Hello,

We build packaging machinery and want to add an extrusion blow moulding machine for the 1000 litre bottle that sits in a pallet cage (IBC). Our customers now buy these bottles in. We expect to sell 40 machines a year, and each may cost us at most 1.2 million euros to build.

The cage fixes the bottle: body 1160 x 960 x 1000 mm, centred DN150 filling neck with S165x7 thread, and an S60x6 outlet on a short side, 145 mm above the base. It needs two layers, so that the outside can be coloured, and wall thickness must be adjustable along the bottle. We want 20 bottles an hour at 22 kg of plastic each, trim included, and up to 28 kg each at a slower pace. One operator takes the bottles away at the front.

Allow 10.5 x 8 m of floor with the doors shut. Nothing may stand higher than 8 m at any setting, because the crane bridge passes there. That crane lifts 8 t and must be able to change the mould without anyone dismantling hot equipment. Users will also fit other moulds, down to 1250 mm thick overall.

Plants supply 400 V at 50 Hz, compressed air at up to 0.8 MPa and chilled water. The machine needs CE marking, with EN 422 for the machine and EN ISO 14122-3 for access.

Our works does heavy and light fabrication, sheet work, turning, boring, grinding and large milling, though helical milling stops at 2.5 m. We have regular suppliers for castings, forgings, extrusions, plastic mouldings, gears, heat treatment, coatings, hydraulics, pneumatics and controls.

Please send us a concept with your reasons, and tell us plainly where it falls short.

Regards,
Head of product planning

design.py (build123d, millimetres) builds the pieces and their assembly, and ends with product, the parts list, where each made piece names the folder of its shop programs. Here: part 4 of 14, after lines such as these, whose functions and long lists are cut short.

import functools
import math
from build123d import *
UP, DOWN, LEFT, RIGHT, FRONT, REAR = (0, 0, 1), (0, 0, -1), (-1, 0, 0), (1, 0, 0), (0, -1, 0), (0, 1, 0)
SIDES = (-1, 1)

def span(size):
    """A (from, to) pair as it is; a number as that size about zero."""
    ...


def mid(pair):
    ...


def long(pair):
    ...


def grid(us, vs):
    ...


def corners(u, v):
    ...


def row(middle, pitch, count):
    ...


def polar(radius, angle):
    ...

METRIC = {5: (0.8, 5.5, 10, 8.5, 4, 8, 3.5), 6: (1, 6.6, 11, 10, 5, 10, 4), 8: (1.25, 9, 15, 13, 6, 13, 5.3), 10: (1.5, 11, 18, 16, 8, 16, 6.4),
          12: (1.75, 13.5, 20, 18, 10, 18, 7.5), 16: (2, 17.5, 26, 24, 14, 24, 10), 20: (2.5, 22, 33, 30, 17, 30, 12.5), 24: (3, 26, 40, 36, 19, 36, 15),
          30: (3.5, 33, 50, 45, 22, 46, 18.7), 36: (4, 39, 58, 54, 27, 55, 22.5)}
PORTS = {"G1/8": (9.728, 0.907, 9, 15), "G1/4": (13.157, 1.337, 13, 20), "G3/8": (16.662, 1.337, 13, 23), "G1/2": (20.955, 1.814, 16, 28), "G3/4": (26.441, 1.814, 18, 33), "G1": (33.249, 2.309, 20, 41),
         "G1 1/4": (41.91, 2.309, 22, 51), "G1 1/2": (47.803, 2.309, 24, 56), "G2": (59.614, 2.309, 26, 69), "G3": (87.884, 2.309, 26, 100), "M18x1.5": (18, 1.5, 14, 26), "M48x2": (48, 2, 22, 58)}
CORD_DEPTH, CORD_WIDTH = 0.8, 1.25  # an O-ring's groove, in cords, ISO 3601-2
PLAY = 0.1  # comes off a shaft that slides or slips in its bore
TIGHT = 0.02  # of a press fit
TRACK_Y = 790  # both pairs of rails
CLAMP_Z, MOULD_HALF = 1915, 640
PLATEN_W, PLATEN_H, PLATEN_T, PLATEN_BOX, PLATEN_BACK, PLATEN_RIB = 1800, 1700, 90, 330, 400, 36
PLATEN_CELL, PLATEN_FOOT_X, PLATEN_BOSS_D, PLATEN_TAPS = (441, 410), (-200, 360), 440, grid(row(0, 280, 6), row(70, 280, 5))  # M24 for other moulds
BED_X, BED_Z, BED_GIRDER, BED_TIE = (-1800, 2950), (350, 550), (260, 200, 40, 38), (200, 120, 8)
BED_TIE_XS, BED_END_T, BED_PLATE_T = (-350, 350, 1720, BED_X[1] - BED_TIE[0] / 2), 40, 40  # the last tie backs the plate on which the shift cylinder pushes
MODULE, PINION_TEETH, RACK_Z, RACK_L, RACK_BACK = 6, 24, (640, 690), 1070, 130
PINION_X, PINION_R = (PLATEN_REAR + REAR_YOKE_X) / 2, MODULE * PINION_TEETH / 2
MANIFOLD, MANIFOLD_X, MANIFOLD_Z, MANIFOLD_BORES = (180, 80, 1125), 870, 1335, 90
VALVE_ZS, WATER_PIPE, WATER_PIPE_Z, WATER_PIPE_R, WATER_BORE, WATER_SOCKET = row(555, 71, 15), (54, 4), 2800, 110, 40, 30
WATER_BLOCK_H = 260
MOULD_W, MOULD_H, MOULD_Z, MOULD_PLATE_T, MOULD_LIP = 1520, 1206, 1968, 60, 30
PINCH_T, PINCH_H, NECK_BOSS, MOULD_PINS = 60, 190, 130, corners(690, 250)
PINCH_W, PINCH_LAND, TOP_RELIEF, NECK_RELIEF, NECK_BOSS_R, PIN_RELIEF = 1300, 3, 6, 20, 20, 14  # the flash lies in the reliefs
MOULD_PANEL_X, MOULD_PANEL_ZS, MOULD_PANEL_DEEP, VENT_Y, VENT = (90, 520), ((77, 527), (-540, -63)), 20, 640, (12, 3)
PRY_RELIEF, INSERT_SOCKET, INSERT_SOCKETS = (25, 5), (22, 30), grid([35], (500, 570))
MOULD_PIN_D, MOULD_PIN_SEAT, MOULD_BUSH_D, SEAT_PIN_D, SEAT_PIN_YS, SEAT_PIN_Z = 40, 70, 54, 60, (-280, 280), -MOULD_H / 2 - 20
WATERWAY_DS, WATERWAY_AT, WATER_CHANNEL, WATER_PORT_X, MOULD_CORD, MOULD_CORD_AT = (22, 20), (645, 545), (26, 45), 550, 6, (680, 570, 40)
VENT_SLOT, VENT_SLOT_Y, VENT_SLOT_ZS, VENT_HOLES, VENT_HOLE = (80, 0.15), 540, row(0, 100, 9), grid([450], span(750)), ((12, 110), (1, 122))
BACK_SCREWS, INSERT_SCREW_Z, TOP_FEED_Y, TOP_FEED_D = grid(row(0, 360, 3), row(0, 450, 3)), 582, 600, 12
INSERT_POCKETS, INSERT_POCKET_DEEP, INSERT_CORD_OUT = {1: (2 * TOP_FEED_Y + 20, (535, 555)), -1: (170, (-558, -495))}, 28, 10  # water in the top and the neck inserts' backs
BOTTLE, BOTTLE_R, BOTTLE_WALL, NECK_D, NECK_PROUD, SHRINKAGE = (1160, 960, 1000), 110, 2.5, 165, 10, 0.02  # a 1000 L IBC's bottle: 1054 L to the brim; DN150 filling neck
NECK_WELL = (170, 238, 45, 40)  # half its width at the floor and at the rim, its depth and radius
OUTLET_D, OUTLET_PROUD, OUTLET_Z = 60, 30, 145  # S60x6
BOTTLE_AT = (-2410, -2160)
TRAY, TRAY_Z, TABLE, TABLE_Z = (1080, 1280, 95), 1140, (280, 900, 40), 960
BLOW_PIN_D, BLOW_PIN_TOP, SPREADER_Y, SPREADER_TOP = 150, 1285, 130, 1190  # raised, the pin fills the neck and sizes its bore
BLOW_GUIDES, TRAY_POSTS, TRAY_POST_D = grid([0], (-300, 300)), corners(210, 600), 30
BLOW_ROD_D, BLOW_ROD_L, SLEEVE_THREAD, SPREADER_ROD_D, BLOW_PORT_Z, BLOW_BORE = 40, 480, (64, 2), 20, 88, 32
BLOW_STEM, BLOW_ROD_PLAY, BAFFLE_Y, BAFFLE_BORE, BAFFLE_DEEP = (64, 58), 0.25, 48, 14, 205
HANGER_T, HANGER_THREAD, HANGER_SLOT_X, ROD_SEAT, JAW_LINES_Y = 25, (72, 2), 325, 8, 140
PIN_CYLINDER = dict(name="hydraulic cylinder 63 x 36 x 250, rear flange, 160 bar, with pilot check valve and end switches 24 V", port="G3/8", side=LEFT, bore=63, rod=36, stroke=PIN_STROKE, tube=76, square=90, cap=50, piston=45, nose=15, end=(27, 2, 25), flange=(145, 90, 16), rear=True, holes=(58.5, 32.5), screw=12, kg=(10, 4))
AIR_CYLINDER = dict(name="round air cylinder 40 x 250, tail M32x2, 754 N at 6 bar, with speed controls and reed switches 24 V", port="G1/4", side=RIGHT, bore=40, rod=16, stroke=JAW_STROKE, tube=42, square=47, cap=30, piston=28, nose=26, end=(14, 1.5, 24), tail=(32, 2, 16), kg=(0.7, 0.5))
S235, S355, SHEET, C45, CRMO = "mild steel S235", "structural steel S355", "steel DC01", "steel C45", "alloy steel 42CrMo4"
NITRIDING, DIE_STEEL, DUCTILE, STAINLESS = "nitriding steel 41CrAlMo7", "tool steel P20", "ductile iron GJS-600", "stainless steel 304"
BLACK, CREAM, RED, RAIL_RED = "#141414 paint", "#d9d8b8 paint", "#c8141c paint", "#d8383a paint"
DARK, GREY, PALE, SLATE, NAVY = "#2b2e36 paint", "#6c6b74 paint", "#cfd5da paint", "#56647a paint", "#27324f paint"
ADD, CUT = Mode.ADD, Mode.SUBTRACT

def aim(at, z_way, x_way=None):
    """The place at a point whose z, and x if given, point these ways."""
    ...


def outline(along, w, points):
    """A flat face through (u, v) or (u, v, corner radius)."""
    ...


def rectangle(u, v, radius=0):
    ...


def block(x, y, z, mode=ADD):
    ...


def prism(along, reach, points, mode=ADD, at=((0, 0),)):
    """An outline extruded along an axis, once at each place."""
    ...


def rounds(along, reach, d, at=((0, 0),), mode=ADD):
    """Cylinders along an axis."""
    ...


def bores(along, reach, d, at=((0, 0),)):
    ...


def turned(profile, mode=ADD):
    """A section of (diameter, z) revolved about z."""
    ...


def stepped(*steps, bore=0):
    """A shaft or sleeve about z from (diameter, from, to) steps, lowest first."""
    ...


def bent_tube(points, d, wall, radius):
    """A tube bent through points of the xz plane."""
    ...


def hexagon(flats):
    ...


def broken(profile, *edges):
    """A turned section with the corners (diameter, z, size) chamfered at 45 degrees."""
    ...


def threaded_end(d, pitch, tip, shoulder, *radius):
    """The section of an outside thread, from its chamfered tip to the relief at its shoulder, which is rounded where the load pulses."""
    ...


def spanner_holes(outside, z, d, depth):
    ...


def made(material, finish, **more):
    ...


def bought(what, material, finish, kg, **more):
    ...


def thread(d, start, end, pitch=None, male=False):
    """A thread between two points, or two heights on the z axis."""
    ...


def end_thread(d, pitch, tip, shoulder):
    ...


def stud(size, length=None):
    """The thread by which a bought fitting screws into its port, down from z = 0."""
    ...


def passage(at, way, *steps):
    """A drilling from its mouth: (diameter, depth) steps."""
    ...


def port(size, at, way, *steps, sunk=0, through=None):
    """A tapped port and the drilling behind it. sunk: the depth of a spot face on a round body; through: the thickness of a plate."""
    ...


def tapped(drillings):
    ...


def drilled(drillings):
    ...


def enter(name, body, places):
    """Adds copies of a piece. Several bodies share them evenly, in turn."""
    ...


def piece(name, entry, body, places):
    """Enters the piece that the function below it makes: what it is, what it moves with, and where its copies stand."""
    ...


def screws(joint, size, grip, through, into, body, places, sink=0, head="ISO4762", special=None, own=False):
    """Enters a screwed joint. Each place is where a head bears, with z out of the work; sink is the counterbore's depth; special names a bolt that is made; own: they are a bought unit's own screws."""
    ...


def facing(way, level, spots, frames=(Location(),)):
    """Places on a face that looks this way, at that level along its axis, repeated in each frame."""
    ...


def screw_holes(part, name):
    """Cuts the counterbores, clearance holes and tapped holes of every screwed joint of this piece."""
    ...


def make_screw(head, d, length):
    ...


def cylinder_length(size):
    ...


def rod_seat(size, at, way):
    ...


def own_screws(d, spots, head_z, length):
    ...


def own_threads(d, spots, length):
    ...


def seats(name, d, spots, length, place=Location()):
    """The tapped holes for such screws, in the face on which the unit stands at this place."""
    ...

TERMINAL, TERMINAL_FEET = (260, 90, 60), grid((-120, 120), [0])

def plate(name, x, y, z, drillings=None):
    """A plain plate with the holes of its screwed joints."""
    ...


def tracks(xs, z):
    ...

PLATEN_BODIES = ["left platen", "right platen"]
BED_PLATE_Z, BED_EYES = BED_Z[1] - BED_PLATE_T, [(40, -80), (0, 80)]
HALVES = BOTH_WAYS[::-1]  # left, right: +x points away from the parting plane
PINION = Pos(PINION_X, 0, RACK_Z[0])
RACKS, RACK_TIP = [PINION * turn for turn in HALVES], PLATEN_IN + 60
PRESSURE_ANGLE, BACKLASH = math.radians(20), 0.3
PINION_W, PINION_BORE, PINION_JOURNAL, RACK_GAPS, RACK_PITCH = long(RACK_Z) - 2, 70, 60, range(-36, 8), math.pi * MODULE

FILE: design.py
POST_END = (48, 3, BED_PLATE_Z + 2 - RACK_Z[0], BED_Z[1] - RACK_Z[0])


@piece("Pinion plate", made(S235, RED, threads=[thread(POST_END[0], BED_PLATE_T, 0, POST_END[1])]), "bed", [Pos(PINION_X, 0, BED_PLATE_Z)])
def make_pinion_plate():
    with BuildPart() as pad:
        block(160, 420, (0, BED_PLATE_T))
        bores("z", (0, BED_PLATE_T), POST_END[0])
    return pad.part


@piece("Pinion post", made(C45, "blackened steel", threads=[end_thread(*POST_END)]), "bed", [PINION])
def make_pinion_post():
    journal, (tip, sole) = PINION_JOURNAL - PLAY, POST_END[2:]
    with BuildPart() as post:
        turned(broken([(0, tip), *threaded_end(*POST_END), (90, sole), (90, 0), (journal, 0), (journal, PINION_W), (0, PINION_W)], (journal, PINION_W, 1.5)))
        spanner_holes(90, sole / 2, 12, 12)
        screw_holes(post, "Pinion post")
    return post.part


@piece("Pinion bush", bought("graphite-plugged bronze bush 60 x 70 x 45", "bronze", "bronze", 0.37), "pinion", [PINION * Pos(0, 0, 1.5)])
def make_pinion_bush():
    with BuildPart() as bush:
        stepped((PINION_BORE + 3 * TIGHT, 0, 45), bore=PINION_JOURNAL)
    return bush.part


@piece("Pinion washer", made(C45, "blackened steel"), "bed", [PINION * Pos(0, 0, PINION_W)])
def make_pinion_washer():
    with BuildPart() as washer:
        stepped((80, 0, 10), bore=METRIC[16][1])
    return washer.part


@piece("Pinion", made(C45, "steel"), "pinion", [PINION])
def make_pinion():
    base, root, tip = PINION_R * math.cos(PRESSURE_ANGLE), PINION_R - 1.25 * MODULE, PINION_R + MODULE

    def half_tooth(r):
        roll = math.acos(min(base / r, 1))
        return math.degrees(math.pi / 2 / PINION_TEETH + math.tan(PRESSURE_ANGLE) - PRESSURE_ANGLE - math.tan(roll) + roll)

    radii, pitch = [base + (tip - base) * (k / 5) ** 1.5 for k in range(6)], 360 / PINION_TEETH
    with BuildPart() as pinion:
        with BuildSketch() as teeth:
            with BuildLine():
                for a in (k * pitch for k in range(PINION_TEETH)):
                    for side in SIDES:
                        Line(polar(root, a + side * half_tooth(base)), polar(base, a + side * half_tooth(base)))
                        Spline(*[polar(r, a + side * half_tooth(r)) for r in radii])
                    ThreePointArc(polar(tip, a - half_tooth(tip)), polar(tip, a), polar(tip, a + half_tooth(tip)))
                    ThreePointArc(polar(root, a + half_tooth(base)), polar(root, a + pitch / 2), polar(root, a + pitch - half_tooth(base)))
            make_face()
            fillet([corner for corner in teeth.vertices() if math.hypot(corner.X, corner.Y) < root + 0.01], 0.48 * MODULE)
            Circle(PINION_BORE / 2, mode=CUT)
        extrude(amount=PINION_W - 3 * PLAY, dir=UP)
    return pinion.part


@piece("Rack", made(C45, "steel"), PLATEN_BODIES, RACKS)
def make_rack():
    pitch, slope = RACK_PITCH, math.tan(PRESSURE_ANGLE)
    mouth, floor = (pitch / 2 + BACKLASH) / 2 + MODULE * slope, (pitch / 2 + BACKLASH) / 2 - 1.25 * MODULE * slope
    with BuildPart() as rack:
        block((RACK_TIP - RACK_L, RACK_TIP), (PINION_R - MODULE, RACK_BACK), (0, long(RACK_Z)))
        prism("z", (0, long(RACK_Z)), [(-mouth, -MODULE), (mouth, -MODULE), (floor, 1.25 * MODULE, 0.6), (-floor, 1.25 * MODULE, 0.6)], CUT, [(k * pitch, PINION_R) for k in RACK_GAPS])
        screw_holes(rack, "Rack")
    return rack.part


RACK_GUIDE, RACK_PAD, RACK_PAD_SCREWS = (120, 60, 136), (100, 38, 16), grid(span(60), [0])
RACK_GUIDES = [rack * Pos(0, RACK_BACK + 2 * PLAY + RACK_PAD[2], BED_Z[1] - RACK_Z[0]) for rack in RACKS]
RACK_PAD_AT = aim((0, 0, mid(RACK_Z) - BED_Z[1]), FRONT)
RACK_PAD_SEATS = seats("pad", 8, RACK_PAD_SCREWS, 14, RACK_PAD_AT)


@piece("Rack guide", made(S235, RED, threads=tapped(RACK_PAD_SEATS)), "bed", RACK_GUIDES)
def make_rack_guide():
    return plate(None, RACK_GUIDE[0], (0, RACK_GUIDE[1]), (0, RACK_GUIDE[2]), RACK_PAD_SEATS)  # it backs the rack opposite the pinion


@piece("Rack pad", bought("graphite-plugged bronze slide plate 100 x 38 x 16, with screws", "bronze", "bronze", 0.48, threads=own_threads(8, RACK_PAD_SCREWS, 14)), "bed", [guide * RACK_PAD_AT for guide in RACK_GUIDES])
def make_rack_pad():
    with BuildPart() as pad:
        block(*RACK_PAD[:2], (0, RACK_PAD[2]))
        chamfer(pad.edges().group_by(Axis.Z)[-1], 1)
        bores("z", (6, RACK_PAD[2]), METRIC[8][2], RACK_PAD_SCREWS)
        own_screws(8, RACK_PAD_SCREWS, 6, 14)
    return pad.part


screws("pinion washer", (16, 55), 10, [], ["Pinion post"], "bed", facing(UP, long(RACK_Z) + 8, [(0, 0)], [PINION]))
screws("racks", (16, 55), 32, ["Rack"], ["Right platen", "Rear yoke"], PLATEN_BODIES, facing(DOWN, 18, grid(row(RACK_TIP - RACK_L + 85, 55, 3), [RACK_BACK - 28]), RACKS), sink=18)

# Mould water: a supply and a return bore on each platen's front edge, with fifteen G1/2 ports each.
MANIFOLDS = [Pos(side * MANIFOLD_X, -(PLATEN_W + MANIFOLD[1]) / 2, MANIFOLD_Z) for side in SIDES]
WATER_BLOCKS = [Pos(side * MANIFOLD_X, (PLATEN_W + MANIFOLD[1]) / 2, MANIFOLD_Z + MANIFOLD[2] - WATER_BLOCK_H) for side in SIDES]
VALVE_SPOTS, WATER_LINES = grid(span(MANIFOLD_BORES), VALVE_ZS), dict(zip(("supply", "return"), span(MANIFOLD_BORES)))


def pipe_sockets(top, depth):
    return {line: passage((x, 0, top), DOWN, (WATER_PIPE[0] + 0.5, WATER_SOCKET), (WATER_BORE, depth)) for line, x in WATER_LINES.items()}


MANIFOLD_PORTS = {**pipe_sockets(MANIFOLD[2], MANIFOLD[2] - 30), **{spot: port("G1/2", (spot[0], -MANIFOLD[1] / 2, spot[1]), REAR, (16, 30)) for spot in VALVE_SPOTS}}
WATER_BLOCK_PORTS = {**pipe_sockets(WATER_BLOCK_H, WATER_BLOCK_H - 90), **{f"{line} main": port("G1", (x, 0, 0), UP, (28, 95)) for line, x in WATER_LINES.items()},
                     **{f"{line} mould": port("G1", (x, MANIFOLD[1] / 2, 110), FRONT, (25, 35)) for line, x in WATER_LINES.items()}}


def water_pipes(x):
    return [manifold * Pos(x, 0, MANIFOLD[2] - WATER_SOCKET) * Rot(0, 0, 90) for manifold in MANIFOLDS]


@piece("Water manifold", made(S235, "#3b3a3a paint", threads=tapped(MANIFOLD_PORTS)), PLATEN_BODIES, MANIFOLDS)
def make_water_manifold():
    return plate("Water manifold", *MANIFOLD[:2], (0, MANIFOLD[2]), MANIFOLD_PORTS)


@piece("Water block", made(S235, "#3b3a3a paint", threads=tapped(WATER_BLOCK_PORTS)), PLATEN_BODIES, WATER_BLOCKS)
def make_water_block():
    return plate("Water block", *MANIFOLD[:2], (0, WATER_BLOCK_H), WATER_BLOCK_PORTS)  # it feeds the pipes and the fitted mould


@piece("Water valve", bought("mini ball valve G1/2 male with hose tail 16, butterfly handle", "brass", "brass", 0.16, threads=[stud("G1/2", 12)]), PLATEN_BODIES, facing(FRONT, -MANIFOLD[1] / 2, VALVE_SPOTS, MANIFOLDS))
def make_water_valve():
    with BuildPart() as valve:
        stepped((PORTS["G1/2"][0], -12, 45), (17, 45, 78))
        prism("z", (0, 48), hexagon(27))
        block((-26, 0), 9, (20, 29))
        block((-32, -26), 50, (17, 32))
        bores("z", (-12, 78), 11)
    return valve.part


WATER_PIPE_RISE, WATER_PIPE_RUN = WATER_PIPE_Z - MANIFOLD_Z - MANIFOLD[2] + WATER_SOCKET, PLATEN_W + MANIFOLD[1]
WATER_PIPE_PATH = [(0, 0), (0, WATER_PIPE_RISE), (WATER_PIPE_RUN, WATER_PIPE_RISE), (WATER_PIPE_RUN, 0)]


@piece("Water return pipe", made(S235, GREY), PLATEN_BODIES, water_pipes(WATER_LINES["return"]))
@piece("Water supply pipe", made(S235, RED), PLATEN_BODIES, water_pipes(WATER_LINES["supply"]))
def make_water_pipe():
    with BuildPart() as pipe:
        bent_tube(WATER_PIPE_PATH, *WATER_PIPE, WATER_PIPE_R)
    return pipe.part


screws("manifolds", (12, 100), MANIFOLD[1], ["Water manifold"], ["Left platen", "Right platen"], PLATEN_BODIES, facing(FRONT, -MANIFOLD[1] / 2, grid([0], row(CLAMP_Z - MANIFOLD_Z, 2 * PLATEN_CELL[1], 2)), MANIFOLDS))
screws("water blocks", (12, 100), MANIFOLD[1], ["Water block"], ["Left platen", "Right platen"], PLATEN_BODIES, facing(REAR, MANIFOLD[1] / 2, grid([0], (50, 180)), WATER_BLOCKS))


# ================================================================ Bottle and mould. The bottle is blown neck down.

MOULD_HALVES, MOULD_DEEP = [half * Pos(0, 0, MOULD_Z) for half in HALVES], MOULD_HALF - MOULD_PLATE_T
MOULD_CLAMPS = [half * Rot(turn, 0, 0) * Pos(MOULD_HALF, MOULD_W / 2 + MOULD_LIP, z) for half in MOULD_HALVES for turn in (0, 180) for z in (-300, 300)]
EYE_PADS = [half * Pos(400, y, MOULD_H / 2) for half in MOULD_HALVES for y in span(MOULD_W - 130)]
HOIST_SPOT, STRAP = (250, -463), aim((-163, -MOULD_W / 2, 1790), FRONT)
STRAP_BOSS, STRAP_BOSS_D, HOIST_BOSS_D, MOULD_PANEL_R = (163, -330), 50, 70, 16
SLIDE_POCKET, SLIDE_POCKET_DEEP, SLIDE_POCKETS = rectangle(80, 100, 10), 90, grid([455], (325, -278))
MOULD_CLAMP = [(x - MOULD_PLATE_T, y) for x, y in ((MOULD_PLATE_T, 2), (MOULD_PLATE_T, 80), (-35, 80), (-35, -10), (-20, 3 - MOULD_LIP), (0, 3 - MOULD_LIP), (0, 2))]
MOULD_SOCKETS = {**{spot: (22, 60) for spot in (*grid(row(305, 90, 5), (510, 95, -80)), *grid([500], (*row(300, 105, 3), *row(-300, 105, 4))))},
                 **{spot: (26, 30) for spot in (*grid((110, 160, 210, 400, 450, 500), [568]), *grid([45], row(260, 72, 4)))},
                 **{spot: (16, 30) for spot in ((310, 45), *grid(row(260, 150, 3), [-570]))}}  # in both side faces: diameter, depth


def water_channels(rear):
    """Runs of (y, z) milled into a mould half's back. Between two runs the water goes down the cavity's wall and back, by two drillings that meet in a V"""
    y, z = WATERWAY_AT
    quarter = [[(y, 270), (y, 330)], [(y, 470), (y, z), (560, z)], [(420, z), (330, z)], [(190, z), (70, z)]]
    upper = quarter + [[(-u, v) for u, v in run[::-1]] for run in quarter[::-1]]
    snake = [(y, 130), (y, 90), (-440, 90), (-440, 230), (540, 230), (540, 370), (-540, 370), (-540, -370), (540, -370), (540, -230), (-440, -230), (-440, -90), (540, -90), (540, 0), (y, 0)]
    runs = [[(y, -80), (y, -130)], *([(u, -v) for u, v in run] for run in upper), [(-y, -130), (-y, -70)], [(-y, 70), (-y, 130)], *(run[::-1] for run in upper[::-1]), snake]
    return [[(rear * u, v) for u, v in run] for run in runs]


def waterways(rear):
    """The top insert is fed beside the upper Vs; the neck insert takes the place of the lowest one."""
    runs, floor = water_channels(rear), MOULD_DEEP - WATER_CHANNEL[1]
    found = {y: passage((floor, y, WATERWAY_AT[1]), LEFT, (TOP_FEED_D, floor - PINCH_T + 5)) for y in span(2 * TOP_FEED_Y)}
    for ends in ((a[-1], b[0]) for a, b in zip(runs, runs[1:])):
        if tuple(map(mid, zip(*ends))) == (0, -WATERWAY_AT[1]):
            found.update({end: passage((floor, *end), LEFT, (WATERWAY_DS[1], floor - NECK_BOSS + 8)) for end in ends})
            continue
        tip = Vector(NECK_BOSS + 40 if abs(ends[0][1]) == WATERWAY_AT[1] else PINCH_T + 50, *map(mid, zip(*ends)))
        for (y, z), d, beyond in zip(ends, WATERWAY_DS, (12, 0)):
            reach = tip - Vector(MOULD_DEEP - WATER_CHANNEL[1] + 5, y, z)
            found[y, z] = passage(tuple(tip - reach), tuple(reach.normalized()), (d, round(reach.length) + beyond))
    return found


def mould_ports(rear):
    runs, depth = water_channels(rear), MOULD_W / 2 - WATERWAY_AT[0]
    hoists = [aim((HOIST_SPOT[0], side * MOULD_W / 2, HOIST_SPOT[1]), (0, side, 0)) for side in SIDES]
    return {**{line: port("G1", (WATER_PORT_X, rear * MOULD_W / 2, z), (0, -rear, 0), (25, depth)) for line, z in zip(WATER_LINES, (runs[0][0][1], runs[-1][-1][1]))},
            **{name: one for k, at in enumerate(hoists) for name, one in seats(f"hoist {k}", 20, [(0, 0)], 35, at).items()}}


def cord_line(offset=0):
    y, z, radius = MOULD_CORD_AT
    return rectangle(2 * (y + offset), 2 * (z + offset), radius + offset)


def neck_boss(play=0):
    return [(0, play - NECK_BOSS), (NECK_BOSS - play, play - NECK_BOSS, NECK_BOSS_R), (NECK_BOSS - play, NECK_BOSS - play, NECK_BOSS_R), (0, NECK_BOSS - play)]


def vents(heights):
    """Shallow slots lead from the cavity to a vent groove on each side of the parting face, which is relieved along its outer edges."""
    for side in SIDES:
        prism("x", (0, VENT_SLOT[1]), rectangle((side * VENT_SLOT_Y, side * VENT_Y), VENT_SLOT[0]), CUT, grid([0], VENT_SLOT_ZS))
        block((0, VENT[1]), (side * (VENT_Y - VENT[0] / 2), side * (VENT_Y + VENT[0] / 2)), heights, CUT)
        block((0, PRY_RELIEF[1]), (side * (MOULD_W / 2 - PRY_RELIEF[0]), side * MOULD_W / 2), heights, CUT)


CORNER_VENTS = {(*spot, side): passage((*spot, side * MOULD_H / 2), (0, 0, -side), *VENT_HOLE) for spot in VENT_HOLES for side in SIDES}  # from the deep edges, which fill last
INSERT_BACKS = {1: PINCH_T, -1: NECK_BOSS - PLAY}


def insert_pocket(side, offset=0):
    width, (low, high) = INSERT_POCKETS[side]
    return rectangle(width + 2 * offset, (low - offset, high + offset), 9 + offset)


def cord_groove(x, line):
    """In a face that looks to +x. line gives the cord's outline, grown by an offset."""
    outer, inner = (outline("x", x, line(side * CORD_WIDTH * MOULD_CORD / 2)).outer_wire() for side in (1, -1))
    extrude(Face(outer, [inner]), amount=CORD_DEPTH * MOULD_CORD, dir=LEFT, mode=CUT)


def mould_cord(line):
    path = outline("x", 0, line).outer_wire()
    with BuildPart() as cord:
        sweep(Face(Wire.make_circle(MOULD_CORD / 2, Plane(path @ 0, z_dir=path % 0))), path)
    return cord.part


def cord_places(x):
    return [half * Pos(x + (0.5 - CORD_DEPTH) * MOULD_CORD, 0, 0) for half in MOULD_HALVES]


@functools.cache
def bottle_form(wall=0.0):
    """The bottle standing on z = 0, or the room inside a wall of it."""
    (length, width, height), (floor, rim, deep, radius) = BOTTLE, NECK_WELL
    well = [(floor + wall, height - deep - wall, radius), (rim + wall, height - wall, radius), (300, height - wall), (300, height + 15)]  # round the neck
    with BuildPart() as form:
        block(length - 2 * wall, width - 2 * wall, (wall, height - wall))
        fillet(form.edges(), BOTTLE_R - wall)
        prism("y", width, [(side * x, *more) for side in SIDES for x, *more in well[::side]], CUT)
        rounds("z", (height / 2, height + NECK_PROUD), NECK_D - 2 * wall)
        rounds("x", (0, length / 2 + OUTLET_PROUD), OUTLET_D - 2 * wall, [(0, OUTLET_Z)])
    return form.part


@functools.cache
def cavity():
    grown = 1 / (1 - SHRINKAGE)
    with BuildPart() as room:
        add(bottle_form())
        scale(by=grown, about=(0, 0, 0))
        rounds("z", (BOTTLE[2], MOULD_H), BLOW_PIN_D + 2)
    return aim((0, 0, BOTTLE[2] * grown / 2), DOWN, REAR) * room.part


@piece("Bottle", bought("IBC bottle 1000 L, as the machine blows it", "HDPE", "#eeeef6 plastic", 14, prop=True), "bottle", [Pos(*BOTTLE_AT, 0)])
def make_bottle():
    outside, inside = bottle_form(), bottle_form(BOTTLE_WALL)
    with BuildPart() as bottle:
        add(outside)
        add(inside, mode=CUT)
    return bottle.part


def mould_half(name, rear):
    """The parting plane is x = 0; rear is the sign of y on the side away from the operator."""
    room, top, face = HALVES[rear > 0] * cavity(), MOULD_H / 2, MOULD_W / 2
    with BuildPart() as half:
        block((0, MOULD_DEEP), MOULD_W, MOULD_H)
        add(room, mode=CUT)
        for side in SIDES:
            floor = side * (face - MOULD_PANEL_DEEP)
            block((0, PINCH_T), MOULD_W, (side * top, side * (top - PINCH_H)), CUT)
            for heights in MOULD_PANEL_ZS:
                prism("y", (side * face, floor), rectangle(MOULD_PANEL_X, heights, MOULD_PANEL_R), CUT)
            rounds("y", (side * face, floor), HOIST_BOSS_D, [HOIST_SPOT])
            drilled({(x, z): passage((x, side * face, z), (0, -side, 0), size) for (x, z), size in MOULD_SOCKETS.items()})
        prism("z", (-top, PINCH_H - top), neck_boss(), CUT)
        if rear < 0:
            rounds("y", (face - MOULD_PANEL_DEEP, face), STRAP_BOSS_D, [STRAP_BOSS])  # the strap parks here
            prism("y", (face - SLIDE_POCKET_DEEP, face), SLIDE_POCKET, CUT, SLIDE_POCKETS)
        bores("x", (0, MOULD_PIN_SEAT), MOULD_PIN_D if rear > 0 else MOULD_BUSH_D, MOULD_PINS)
        vents(MOULD_H)
        with BuildSketch(Plane.YZ.offset(MOULD_DEEP)):
            for a, b in (leg for run in water_channels(rear) for leg in zip(run, run[1:])):
                SlotCenterPoint(tuple(map(mid, zip(a, b))), b, WATER_CHANNEL[0])
        extrude(amount=-WATER_CHANNEL[1], mode=CUT)
        cord_groove(MOULD_DEEP, cord_line)
        drilled({**waterways(rear), **mould_ports(rear), **CORNER_VENTS})
        screw_holes(half, name)
    return half.part


@piece("Left mould half", made("aluminium 5083", SLATE, inside="aluminium", threads=tapped(mould_ports(-1))), "left platen", MOULD_HALVES[:1])
def make_left_mould_half():
    return mould_half("Left mould half", -1)


@piece("Right mould half", made("aluminium 5083", SLATE, inside="aluminium", threads=tapped(mould_ports(1))), "right platen", MOULD_HALVES[1:])
def make_right_mould_half():
    return mould_half("Right mould half", 1)


PINCH_Z = BOTTLE[2] / (1 - SHRINKAGE) / 2 + PINCH_LAND


def neck_flash_line(depth):
    """The cavity's outline round shoulder, well and neck, moved out by the land and by a flank of 45 degrees."""
    grown, out, (floor_y, rim_y, deep, radius) = 1 / (1 - SHRINKAGE), PINCH_LAND + depth, NECK_WELL
    rim, lean, neck = PINCH_LAND - PINCH_Z - out, out * math.tan(math.atan2(deep, rim_y - floor_y) / 2), NECK_D * grown / 2 + out
    half = [(neck, rim - NECK_PROUD * grown), (neck, rim + deep * grown, 4), (floor_y * grown - lean, rim + deep * grown, radius * grown - out), (rim_y * grown - lean, rim, radius * grown + out),
            (PINCH_W / 2, rim), (PINCH_W / 2, -MOULD_H / 2)]
    return outline("x", depth, [(side * y, *more) for side in SIDES for y, *more in half[::side]]).outer_wire()


def neck_flash_relief():
    add(Solid.make_loft([neck_flash_line(depth) for depth in (0, NECK_RELIEF)], ruled=True), mode=CUT)
    edge, bore = -PINCH_Z - NECK_PROUD / (1 - SHRINKAGE), BLOW_PIN_D + 2
    turned([(0, edge), (bore, edge), (bore + 2 * PIN_RELIEF, edge - PIN_RELIEF), (bore + 2 * PIN_RELIEF, -MOULD_H / 2), (0, -MOULD_H / 2)], CUT)  # round the blow pin


def pinch_insert(name, side):
    """The land welds the parison; the flash lies in the relief beyond it. The neck's thread, S165x7, is plain"""
    room, top, back = cavity(), MOULD_H / 2, INSERT_BACKS[side]
    with BuildPart() as insert:
        block((0, PINCH_T), MOULD_W, (side * top, side * (top - PINCH_H)))
        if side < 0:
            prism("z", (-top, PINCH_H - top), neck_boss(PLAY))
            neck_flash_relief()
        else:
            prism("y", PINCH_W, [(0, PINCH_Z), (TOP_RELIEF, PINCH_Z + TOP_RELIEF), (TOP_RELIEF, top), (0, top)], CUT)
            drilled({(x, end, z): passage((x, end * MOULD_W / 2, z), (0, -end, 0), INSERT_SOCKET) for x, z in INSERT_SOCKETS for end in SIDES})
        add(room, mode=CUT)
        vents(MOULD_H)
        prism("x", (back - INSERT_POCKET_DEEP, back), insert_pocket(side), CUT)
        cord_groove(back, lambda offset: insert_pocket(side, INSERT_CORD_OUT + offset))
        screw_holes(insert, name)
    return insert.part


@piece("Top pinch insert", made(DIE_STEEL, SLATE), PLATEN_BODIES, MOULD_HALVES)
def make_top_pinch_insert():
    return pinch_insert("Top pinch insert", 1)


@piece("Neck insert", made(DIE_STEEL, SLATE), PLATEN_BODIES, MOULD_HALVES)
def make_neck_insert():
    return pinch_insert("Neck insert", -1)


@piece("Mould back plate", made(S355, SLATE), PLATEN_BODIES, [half * Pos(MOULD_DEEP, 0, 0) for half in MOULD_HALVES])
def make_mould_back_plate():
    with BuildPart() as back:
        block((0, MOULD_PLATE_T), MOULD_W + 2 * MOULD_LIP, MOULD_H)
        bores("x", (0, MOULD_PLATE_T), SEAT_PIN_D, grid(SEAT_PIN_YS, [SEAT_PIN_Z]))  # these hollows sit on the platen's seat pins
        screw_holes(back, "Mould back plate")
    return back.part


SEAT_PIN_END = (36, 4, -55, 0)


@piece("Mould seat pin", made(CRMO, "blackened steel", threads=[end_thread(*SEAT_PIN_END)]), PLATEN_BODIES, facing(LEFT, MOULD_HALF, grid(SEAT_PIN_YS, [SEAT_PIN_Z]), MOULD_HALVES))
def make_mould_seat_pin():
    top = MOULD_PLATE_T - 5
    with BuildPart() as pin:
        turned(broken([(0, SEAT_PIN_END[2]), *threaded_end(*SEAT_PIN_END), (SEAT_PIN_D, 0), (SEAT_PIN_D, top), (0, top)], (SEAT_PIN_D, top, 3)))
        spanner_holes(SEAT_PIN_D, top / 2, 10, 10)
    return pin.part


@piece("Mould water seal", bought("endless O-ring cord 6 x 4930, EPDM rubber", "EPDM rubber", "black rubber", 0.16), PLATEN_BODIES, cord_places(MOULD_DEEP))
def make_mould_water_seal():
    return mould_cord(cord_line())


@piece("Top insert seal", bought("endless O-ring cord 6 x 2530, EPDM rubber", "EPDM rubber", "black rubber", 0.08), PLATEN_BODIES, cord_places(INSERT_BACKS[1]))
def make_top_insert_seal():
    return mould_cord(insert_pocket(1, INSERT_CORD_OUT))


@piece("Neck insert seal", bought("endless O-ring cord 6 x 555, EPDM rubber", "EPDM rubber", "black rubber", 0.018), PLATEN_BODIES, cord_places(INSERT_BACKS[-1]))
def make_neck_insert_seal():
    return mould_cord(insert_pocket(-1, INSERT_CORD_OUT))


@piece("Sealing screw", bought("sealing cap screw M20 x 80, stainless A4-80, with an EPDM ring under its head", "stainless steel 316", "stainless", 0.27, threads=[thread(20, -28, -80, male=True)]), PLATEN_BODIES, [])
def make_sealing_screw():
    return make_screw("ISO4762", 20, 80)


@piece("Mould guide bush", bought("hardened mould guide bush 40 x 54 x 66", "steel", "ground steel", 0.53), "left platen", facing(LEFT, 0, MOULD_PINS, MOULD_HALVES[:1]))
def make_mould_guide_bush():
    d = MOULD_BUSH_D + 3 * TIGHT
    with BuildPart() as bush:
        turned(broken(rectangle((MOULD_PIN_D, d), (-MOULD_PIN_SEAT, -4)), (d, -MOULD_PIN_SEAT, 1.5), (MOULD_PIN_D, -4, 2)))
    return bush.part


@piece("Mould guide pin", made("case-hardening steel 16MnCr5", "ground steel"), "right platen", facing(LEFT, 0, MOULD_PINS, MOULD_HALVES[1:]))
def make_mould_guide_pin():
    seat, guide = MOULD_PIN_D + 0.05, MOULD_PIN_D - PLAY
    with BuildPart() as pin:
        turned([(0, -MOULD_PIN_SEAT), (seat - 2, -MOULD_PIN_SEAT), (seat, 4 - MOULD_PIN_SEAT), (seat, 0), (guide - 2, 0), (guide - 2, 3), (guide, 3), (guide, 40), (guide - 8, 55), (0, 55)])
    return pin.part


@piece("Mould clamp", made(S355, "blackened steel"), PLATEN_BODIES, MOULD_CLAMPS)
def make_mould_clamp():
    with BuildPart() as clamp:
        prism("z", 80, MOULD_CLAMP)
        screw_holes(clamp, "Mould clamp")
    return clamp.part


@piece("Eye pad", made(S355, RED, threads=[thread(24, 40, 0)]), PLATEN_BODIES, EYE_PADS)
def make_eye_pad():
    with BuildPart() as pad:
        block(240, 90, (0, 40))
        bores("z", (0, 40), 24)
        screw_holes(pad, "Eye pad")
    return pad.part


@piece("Eye bolt", bought("eye bolt M24, grade 8, 8000 kg in line", "forged alloy steel", DARK, 0.81, threads=[thread(24, -36, 0, male=True)]), PLATEN_BODIES, [pad * Pos(0, 0, 40) for pad in EYE_PADS])
def make_eye_bolt():
    with BuildPart() as eye:
        prism("y", 20, rectangle(90, (4, 94), 45))
        stepped((24, -36, 0), (50, 0, 18))
        bores("y", 50, 50, [(0, 49)])
    return eye.part


BED_EYE_BOLTS = enter("Eye bolt", "bed", [track * Pos(*eye, 0) for track, eye in zip(tracks([0], BED_Z[1]), BED_EYES[::-1])])


@piece("Hoist ring", bought("swivel hoist ring M20, 2500 kg", "alloy steel", "#8c2430 paint", 1.2, threads=[thread(20, -30, 0, male=True)]), PLATEN_BODIES,
       [half * aim((HOIST_SPOT[0], side * MOULD_W / 2, HOIST_SPOT[1]), (0, side, 0), (-side, 0, 0)) for half in MOULD_HALVES for side in SIDES])
def make_hoist_ring():
    with BuildPart() as hoist:
        prism("z", (14, 28), rectangle(76, (-20, 95), 38))
        prism("z", (14, 28), rectangle(50, (-7, 82), 25), CUT)
        stepped((20, -30, 0), (58, 0, 42))
    return hoist.part


@piece("Transport strap", made(S235, "#8c2430 paint"), "left platen", [STRAP])
def make_transport_strap():
    with BuildPart() as strap:
        prism("z", (0, 15), rectangle(55, 356, 10))
        screw_holes(strap, "Transport strap")
    return strap.part


MOULD_NAMES = ["Left mould half", "Right mould half"]
screws("mould backs", (20, 80), 38, ["Mould back plate"], MOULD_NAMES, PLATEN_BODIES, facing(RIGHT, MOULD_DEEP + 38, corners(715, 480), MOULD_HALVES), sink=MOULD_PLATE_T - 38)
screws("mould lands", (20, 80), 38, ["Mould back plate"], MOULD_NAMES, PLATEN_BODIES, facing(RIGHT, MOULD_DEEP + 38, BACK_SCREWS, MOULD_HALVES), sink=MOULD_PLATE_T - 38, special="Sealing screw")
screws("mould inserts", (12, 45), 22, ["Top pinch insert", "Neck insert"], MOULD_NAMES, PLATEN_BODIES, facing(LEFT, PINCH_T - 22, grid(row(0, 466, 4), span(2 * INSERT_SCREW_Z)), MOULD_HALVES), sink=PINCH_T - 22)
screws("mould clamps", (24, 150), 95, ["Mould clamp"], ["Left platen", "Right platen"], PLATEN_BODIES, facing(LEFT, -95, [(35, 0)], MOULD_CLAMPS), head="ISO4017")
screws("eye pads", (16, 55), 22, ["Eye pad"], MOULD_NAMES, PLATEN_BODIES, facing(UP, 22, grid((-85, 85), [0]), EYE_PADS), sink=18)
screws("strap", (12, 45), 15, ["Transport strap"], MOULD_NAMES[:1], "left platen", facing(UP, 15, grid([0], (-152, 152)), [STRAP]))


# ================================================================ Bottom blowing unit: lift table, blow pin and two parison spreaders

TABLE_TOP = Pos(0, 0, TABLE_Z + TABLE[2])
PIN_DRIVE = Pos(0, 0, BED_Z[1] + cylinder_length(PIN_CYLINDER))
SPREADERS, SPREADER_BODIES = [TABLE_TOP * half for half in HALVES], ["front spreader", "rear spreader"]
SPREADER_RODS, SPREADER_PUSH, SLIDER_W = grid((-45, 45), [40]), (105, 40), 60
SPREADER_DRIVES = [at * aim((SPREADER_PUSH[0], SPREADER_Y - SLIDER_W / 2 - AIR_CYLINDER["nose"], SPREADER_PUSH[1]), REAR) for at in SPREADERS]
AIR_BACK, (AIR_TAIL, AIR_TAIL_PITCH, _) = -cylinder_length(AIR_CYLINDER), AIR_CYLINDER["tail"]
SPREADER_SPAN, CHEEK_T = TABLE[1] - 60, 20
BED_TERMINAL, BLOW_VALVE, BLOW_VALVE_FEET = Pos(330, 330, BED_PLATE_T) * Rot(0, 0, -90), Pos(-330, 400, BED_PLATE_T), grid((-45, 45), [0])  # on the base plate

BLOW_BASE_HOLES = {**seats("terminal", 6, TERMINAL_FEET, 12, BED_TERMINAL), **seats("valve", 8, BLOW_VALVE_FEET, 14, BLOW_VALVE)}
BLOW_VALVE_PORTS = {"air": passage((0, 60, 35), FRONT, (BLOW_BORE, 60)), "pin": passage((0, -60, 35), REAR, (BLOW_BORE, 60)), "terminal": passage((32, 30, 35), LEFT, (10, 32)), "coil": passage((0, 20, 125), FRONT, (8, 8))}
BLOW_PIN_H = BLOW_PIN_TOP - TABLE_Z - TABLE[2]
BLOW_PIN_PORTS = {"air": port("G1 1/4", (-BLOW_PIN_D / 2, 0, BLOW_PORT_Z), RIGHT, (BLOW_BORE - 2, BLOW_PIN_D / 2), sunk=5),
                  **{("baffle", side): port("G3/8", (0, side * BAFFLE_Y, BLOW_PIN_H), DOWN, (BAFFLE_BORE, BAFFLE_DEEP)) for side in SIDES},
                  **{("water", end, side): port("G1/4", (end * 66, side * BAFFLE_Y, BLOW_PORT_Z), (-end, 0, 0), (8, 66), sunk=20) for end in SIDES for side in SIDES}}
SLEEVE_END, SPREADER_PIN_END = (*SLEEVE_THREAD, -BED_PLATE_T, 0), (16, 2, -30, 0)
SPREADER_SLIDE_HOLES = {**rod_seat(AIR_CYLINDER, (SPREADER_PUSH[0], -SLIDER_W / 2, SPREADER_PUSH[1]), REAR), **seats("pin", SPREADER_PIN_END[0], [(0, 0)], -SPREADER_PIN_END[2], Pos(0, 0, 65))}


def guide_rod(name, d, clear):
    """It goes in through one cheek, and a screw draws it into its seat in the other."""
    with BuildPart() as rod:
        rounds("z", (-clear / 2 - CHEEK_T, clear / 2 + ROD_SEAT), d - PLAY)
        screw_holes(rod, name)
    return rod.part


@piece("Blow base plate", made(S235, BLACK, threads=[*tapped(BLOW_BASE_HOLES), *(thread(SLEEVE_THREAD[0], (x, y, BED_PLATE_T), (x, y, 0), SLEEVE_THREAD[1]) for x, y in BLOW_GUIDES)]), "bed", [Pos(0, 0, BED_PLATE_Z)])
def make_blow_base_plate():
    with BuildPart() as base:
        block(860, 2 * TRACK_Y - BED_GIRDER[0], (0, BED_PLATE_T))
        bores("z", (0, BED_PLATE_T), SLEEVE_THREAD[0], BLOW_GUIDES)
        drilled(BLOW_BASE_HOLES)
        screw_holes(base, "Blow base plate")
    return base.part
